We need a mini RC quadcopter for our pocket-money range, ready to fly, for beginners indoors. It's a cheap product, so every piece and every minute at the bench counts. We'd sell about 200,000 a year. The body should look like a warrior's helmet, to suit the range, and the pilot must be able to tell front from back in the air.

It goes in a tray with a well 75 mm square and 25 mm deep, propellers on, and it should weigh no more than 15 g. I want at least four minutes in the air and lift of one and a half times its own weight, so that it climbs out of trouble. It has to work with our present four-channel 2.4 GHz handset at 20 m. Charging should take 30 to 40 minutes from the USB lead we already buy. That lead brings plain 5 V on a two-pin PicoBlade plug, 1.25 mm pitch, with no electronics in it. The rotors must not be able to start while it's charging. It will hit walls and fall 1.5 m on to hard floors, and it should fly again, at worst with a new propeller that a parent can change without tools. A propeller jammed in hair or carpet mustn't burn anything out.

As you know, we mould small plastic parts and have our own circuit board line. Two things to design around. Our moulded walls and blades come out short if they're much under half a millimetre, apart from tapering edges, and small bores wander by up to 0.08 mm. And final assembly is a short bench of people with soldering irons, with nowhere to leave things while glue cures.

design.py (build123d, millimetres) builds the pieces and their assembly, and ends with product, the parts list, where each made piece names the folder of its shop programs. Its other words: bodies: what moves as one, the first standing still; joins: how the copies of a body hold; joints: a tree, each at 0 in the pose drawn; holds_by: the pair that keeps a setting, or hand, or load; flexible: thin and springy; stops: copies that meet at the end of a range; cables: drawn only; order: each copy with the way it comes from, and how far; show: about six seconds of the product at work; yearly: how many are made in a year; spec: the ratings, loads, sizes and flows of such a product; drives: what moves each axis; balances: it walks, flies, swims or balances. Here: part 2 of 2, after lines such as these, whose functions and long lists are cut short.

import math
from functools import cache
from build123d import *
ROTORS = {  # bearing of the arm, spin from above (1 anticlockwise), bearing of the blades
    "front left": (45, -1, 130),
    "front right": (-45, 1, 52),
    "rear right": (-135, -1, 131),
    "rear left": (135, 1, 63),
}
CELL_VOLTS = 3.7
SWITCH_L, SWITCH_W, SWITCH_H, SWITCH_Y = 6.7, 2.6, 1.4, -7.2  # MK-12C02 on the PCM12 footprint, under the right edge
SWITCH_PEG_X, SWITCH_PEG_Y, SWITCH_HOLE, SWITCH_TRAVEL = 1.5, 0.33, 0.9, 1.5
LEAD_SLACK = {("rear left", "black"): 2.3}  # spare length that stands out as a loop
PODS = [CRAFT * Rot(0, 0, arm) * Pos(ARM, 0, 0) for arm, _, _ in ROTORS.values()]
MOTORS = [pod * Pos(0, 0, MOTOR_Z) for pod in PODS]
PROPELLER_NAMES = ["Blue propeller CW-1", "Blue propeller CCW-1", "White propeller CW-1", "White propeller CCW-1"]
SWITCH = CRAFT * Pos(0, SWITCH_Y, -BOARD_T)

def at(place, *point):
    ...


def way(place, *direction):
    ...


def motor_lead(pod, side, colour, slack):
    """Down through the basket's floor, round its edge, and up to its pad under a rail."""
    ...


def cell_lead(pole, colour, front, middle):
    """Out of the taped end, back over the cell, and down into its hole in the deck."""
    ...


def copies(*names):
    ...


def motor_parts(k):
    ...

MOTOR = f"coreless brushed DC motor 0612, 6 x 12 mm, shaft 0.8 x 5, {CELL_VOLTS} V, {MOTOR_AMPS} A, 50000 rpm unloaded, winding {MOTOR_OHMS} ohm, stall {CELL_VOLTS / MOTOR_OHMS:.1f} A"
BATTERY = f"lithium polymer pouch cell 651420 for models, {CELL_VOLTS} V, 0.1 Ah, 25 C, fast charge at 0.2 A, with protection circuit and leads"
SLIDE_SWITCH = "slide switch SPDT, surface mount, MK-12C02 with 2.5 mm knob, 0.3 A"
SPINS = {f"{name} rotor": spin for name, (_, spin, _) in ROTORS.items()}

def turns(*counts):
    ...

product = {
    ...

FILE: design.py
    "pieces": {
        "Frame board": {"folder": "frame_board", "material": "FR4", "finish": "#c8241c plastic"},
        "Canopy": {"folder": "canopy", "material": "PP", "finish": "white plastic"},
        "Motor cage": {"folder": "motor_cage", "material": "PA6", "finish": "white plastic"},
        "Motor basket": {"folder": "motor_basket", "material": "PA6", "finish": "white plastic"},
        "Blue propeller CW": {"folder": "propeller_cw", "material": "PA6", "finish": "#0f7fe0 plastic"},
        "White propeller CW": {"folder": "propeller_cw", "material": "PA6", "finish": "white plastic"},
        "Blue propeller CCW": {"folder": "propeller_ccw", "material": "PA6", "finish": "#0f7fe0 plastic"},
        "White propeller CCW": {"folder": "propeller_ccw", "material": "PA6", "finish": "white plastic"},
        "Cell pad": {"folder": "cell_pad", "material": "foam", "finish": "black foam"},
        "Motor can": {"bought": MOTOR, "material": "steel, nickel plated", "finish": "nickel", "grams": 0.58},
        "Motor magnet": {"bought": MOTOR, "material": "neodymium magnet", "finish": "nickel", "grams": 0.55},
        "Motor bush": {"bought": MOTOR, "material": "sintered bronze", "finish": "bronze", "grams": 0.01},
        "Motor brush cap": {"bought": MOTOR, "material": "nylon with precious-metal brushes", "finish": "white plastic", "grams": 0.04},
        "Motor shaft": {"bought": MOTOR, "material": "stainless steel", "finish": "steel", "grams": 0.06},
        "Motor winding": {"bought": MOTOR, "material": "copper", "finish": "copper", "grams": 0.15},
        "Cell pouch": {"bought": BATTERY, "material": "foil pouch, lithium polymer", "finish": "silver foil", "grams": 2.6},
        "Cell taped end": {"bought": BATTERY, "material": "circuit board under polyimide tape", "finish": "#c98a10 plastic", "grams": 0.3},
        "Charge socket": {"bought": "socket Molex PicoBlade 53048-0210, 2 pins, 1.25 mm, 1 A", "material": "nylon, tinned brass", "finish": "#e3d3b4 plastic", "grams": 0.07},
        "Power switch case": {"bought": SLIDE_SWITCH, "material": "tinned steel", "finish": "steel", "grams": 0.05},
        "Power switch slider": {"bought": SLIDE_SWITCH, "material": "nylon", "finish": "black plastic", "grams": 0.01},
        "Aerial": {"bought": "insulated copper wire 0.7, 30 mm long", "material": "copper wire in pvc", "finish": "black plastic", "grams": 0.03, "flexible": True},
    },
    "bodies": {
        "frame": ["Frame board-1"],
        **{rotor: [f"Motor shaft-{k}", f"Motor winding-{k}", PROPELLER_NAMES[k - 1]] for k, rotor in enumerate(SPINS, 1)},
        "slider": ["Power switch slider-1"],
    },
    "joins": [
        ["Canopy-1", "Frame board-1", "snap"],
        *[[f"Motor cage-{k}", "Frame board-1", "press"] for k in range(1, 5)],
        *[[f"Motor can-{k}", f"Motor {seat}-{k}", "press"] for k in range(1, 5) for seat in ("cage", "basket")],
        *[[f"Motor basket-{k}", f"Motor cage-{k}", "snap"] for k in range(1, 5)],
        *[[name, f"Motor shaft-{k}", "press"] for k, name in enumerate(PROPELLER_NAMES, 1)],
        *[[f"Cell pad-{k}", other, "glue"] for k in (1, 2) for other in ("Frame board-1", "Cell pouch-1")],  # the pads are double-sided tape
        *[[name, "Frame board-1", "solder"] for name in ("Charge socket-1", "Power switch case-1", "Aerial-1")],
    ],
    "joints": [
        *[{"name": rotor, "type": "hinge", "on": "frame", "moves": rotor, "at": at(motor, 0, 0, 0), "axis": [0, 0, 1]} for rotor, motor in zip(SPINS, MOTORS)],
        {"name": "power", "type": "slide", "on": "frame", "moves": "slider", "at": at(SWITCH, SWITCH_TRAVEL / 2, -0.3, -SWITCH_H / 2), "axis": way(SWITCH, -1, 0, 0),
         "range": [0, SWITCH_TRAVEL], "holds_by": ["Power switch slider-1", "Power switch case-1"]},
    ],
    "stops": [{"joint": "power", "at": end, "between": ["Power switch slider-1", "Power switch case-1"]} for end in (0, SWITCH_TRAVEL)],
    # 0.69 mN m an ampere, after 0.05 A for friction: rated at 0.4 A, peak at 0.6 A and 38,000 rpm.
    # At that speed a propeller takes 0.21 mN m and lifts 5.6 g; it hovers at 29,000 rpm on 0.12 mN m.
    "drives": [{"joint": rotor, "by": [f"Motor can-{k}", f"Motor shaft-{k}"], "rated": 0.00024, "peak": 0.00038, "speed": 228000, "brake": False} for k, rotor in enumerate(SPINS, 1)],
    "balances": True,
    # Motor rail: the cell, 3.7 V, by its red and black lead to BT1; 1 A in hover, 1.7 A at full throttle, 2.4 A at the limit. It does not pass the switch.
    #   Rotors 1 to 4: low-side MOSFETs Q1 to Q4, tracks in the rails, pads M1 to M4, two leads each.
    #   A standing motor takes 3.7 V / 1.6 ohm = 2.3 A, so the four throttles are pulsed in turn, and start at a quarter of the period: 0.6 A a motor.
    #   The controller reads the cell's current at shunt R24 in step with the pulses. It holds the throttles back at 2.4 A, and stops a blocked rotor within 0.1 s.
    #   Six LEDs: Q5, 31 mA.
    # Logic rail: power switch SW1 and regulator U4, 3.0 V, 35 mA, for controller U1, gyro and accelerometer U2 (I2C) and radio U3 (SPI by software, wire aerial).
    # Charging: socket J1, 5 V from the USB lead, and charger U5, 0.2 A up to 4.2 V: the stated 30 to 40 minutes. Lamp D11 is lit until the cell is full.
    #   Thermistor RT1 under the cell stops the charge outside 0 to 45 C. The charger reaches the cell by the switch's off contact, so the rotors cannot start on charge.
    # Stop: with the switch off the gates are pulled low. There are no brakes or encoders.
    "cables": [
        *[motor_lead(pod, side, colour, LEAD_SLACK.get((name, colour), 0)) for pod, (name, (_, spin, _)) in zip(PODS, ROTORS.items())
          for side, colour in zip((spin, -spin), ("white", "black") if spin > 0 else ("red", "blue"))],
        cell_lead("plus", "red", -0.7, -1.4),
        cell_lead("minus", "black", -2.8, -3.9),
    ],
    "order": [
        {"put": ["Frame board-1"]},
        {"put": ["Power switch case-1", "Power switch slider-1"], "from": [0, 0, -1], "travel": 5},
        {"put": ["Charge socket-1"], "from": [0, 0, 1], "travel": 6},
        {"put": copies("Motor cage"), "from": [0, 0, 1], "travel": 8},
        *[{"put": motor_parts(k), "from": [0, 0, -1], "travel": 20} for k in range(1, 5)],
        {"put": copies("Motor basket"), "from": [0, 0, -1], "travel": 8},  # over the motor's leads, which are then soldered
        {"put": ["Cell pad-1", "Cell pad-2"], "from": [0, 0, 1], "travel": 12},
        {"put": ["Cell pouch-1", "Cell taped end-1"], "from": [0, 0, 1], "travel": 14},
        {"put": ["Aerial-1"], "from": [0, 0, 1], "travel": 14},
        {"put": ["Canopy-1"], "from": [0, 0, 1], "travel": 18},
        {"put": PROPELLER_NAMES, "from": [0, 0, 1], "travel": 8},
    ],
    "show": [
        {"move": {"power": SWITCH_TRAVEL}, "seconds": 0.5},
        {"light": True, "seconds": 0.5},
        {"move": turns(2, 2, 2, 2), "seconds": 1.2},  # spool up
        {"move": turns(7, 7, 7, 7), "seconds": 1.5, "steady": True},  # climb
        {"move": turns(10, 10, 12, 12), "seconds": 1.2, "steady": True},  # forward: the rear pair runs faster
        {"move": turns(15, 13, 17, 15), "seconds": 1.2, "steady": True},  # turn: one diagonal runs faster
    ],
    "spec": {"grams": 12, "volts": CELL_VOLTS, "watts": 4.4, "run_hours": 0.08},
}
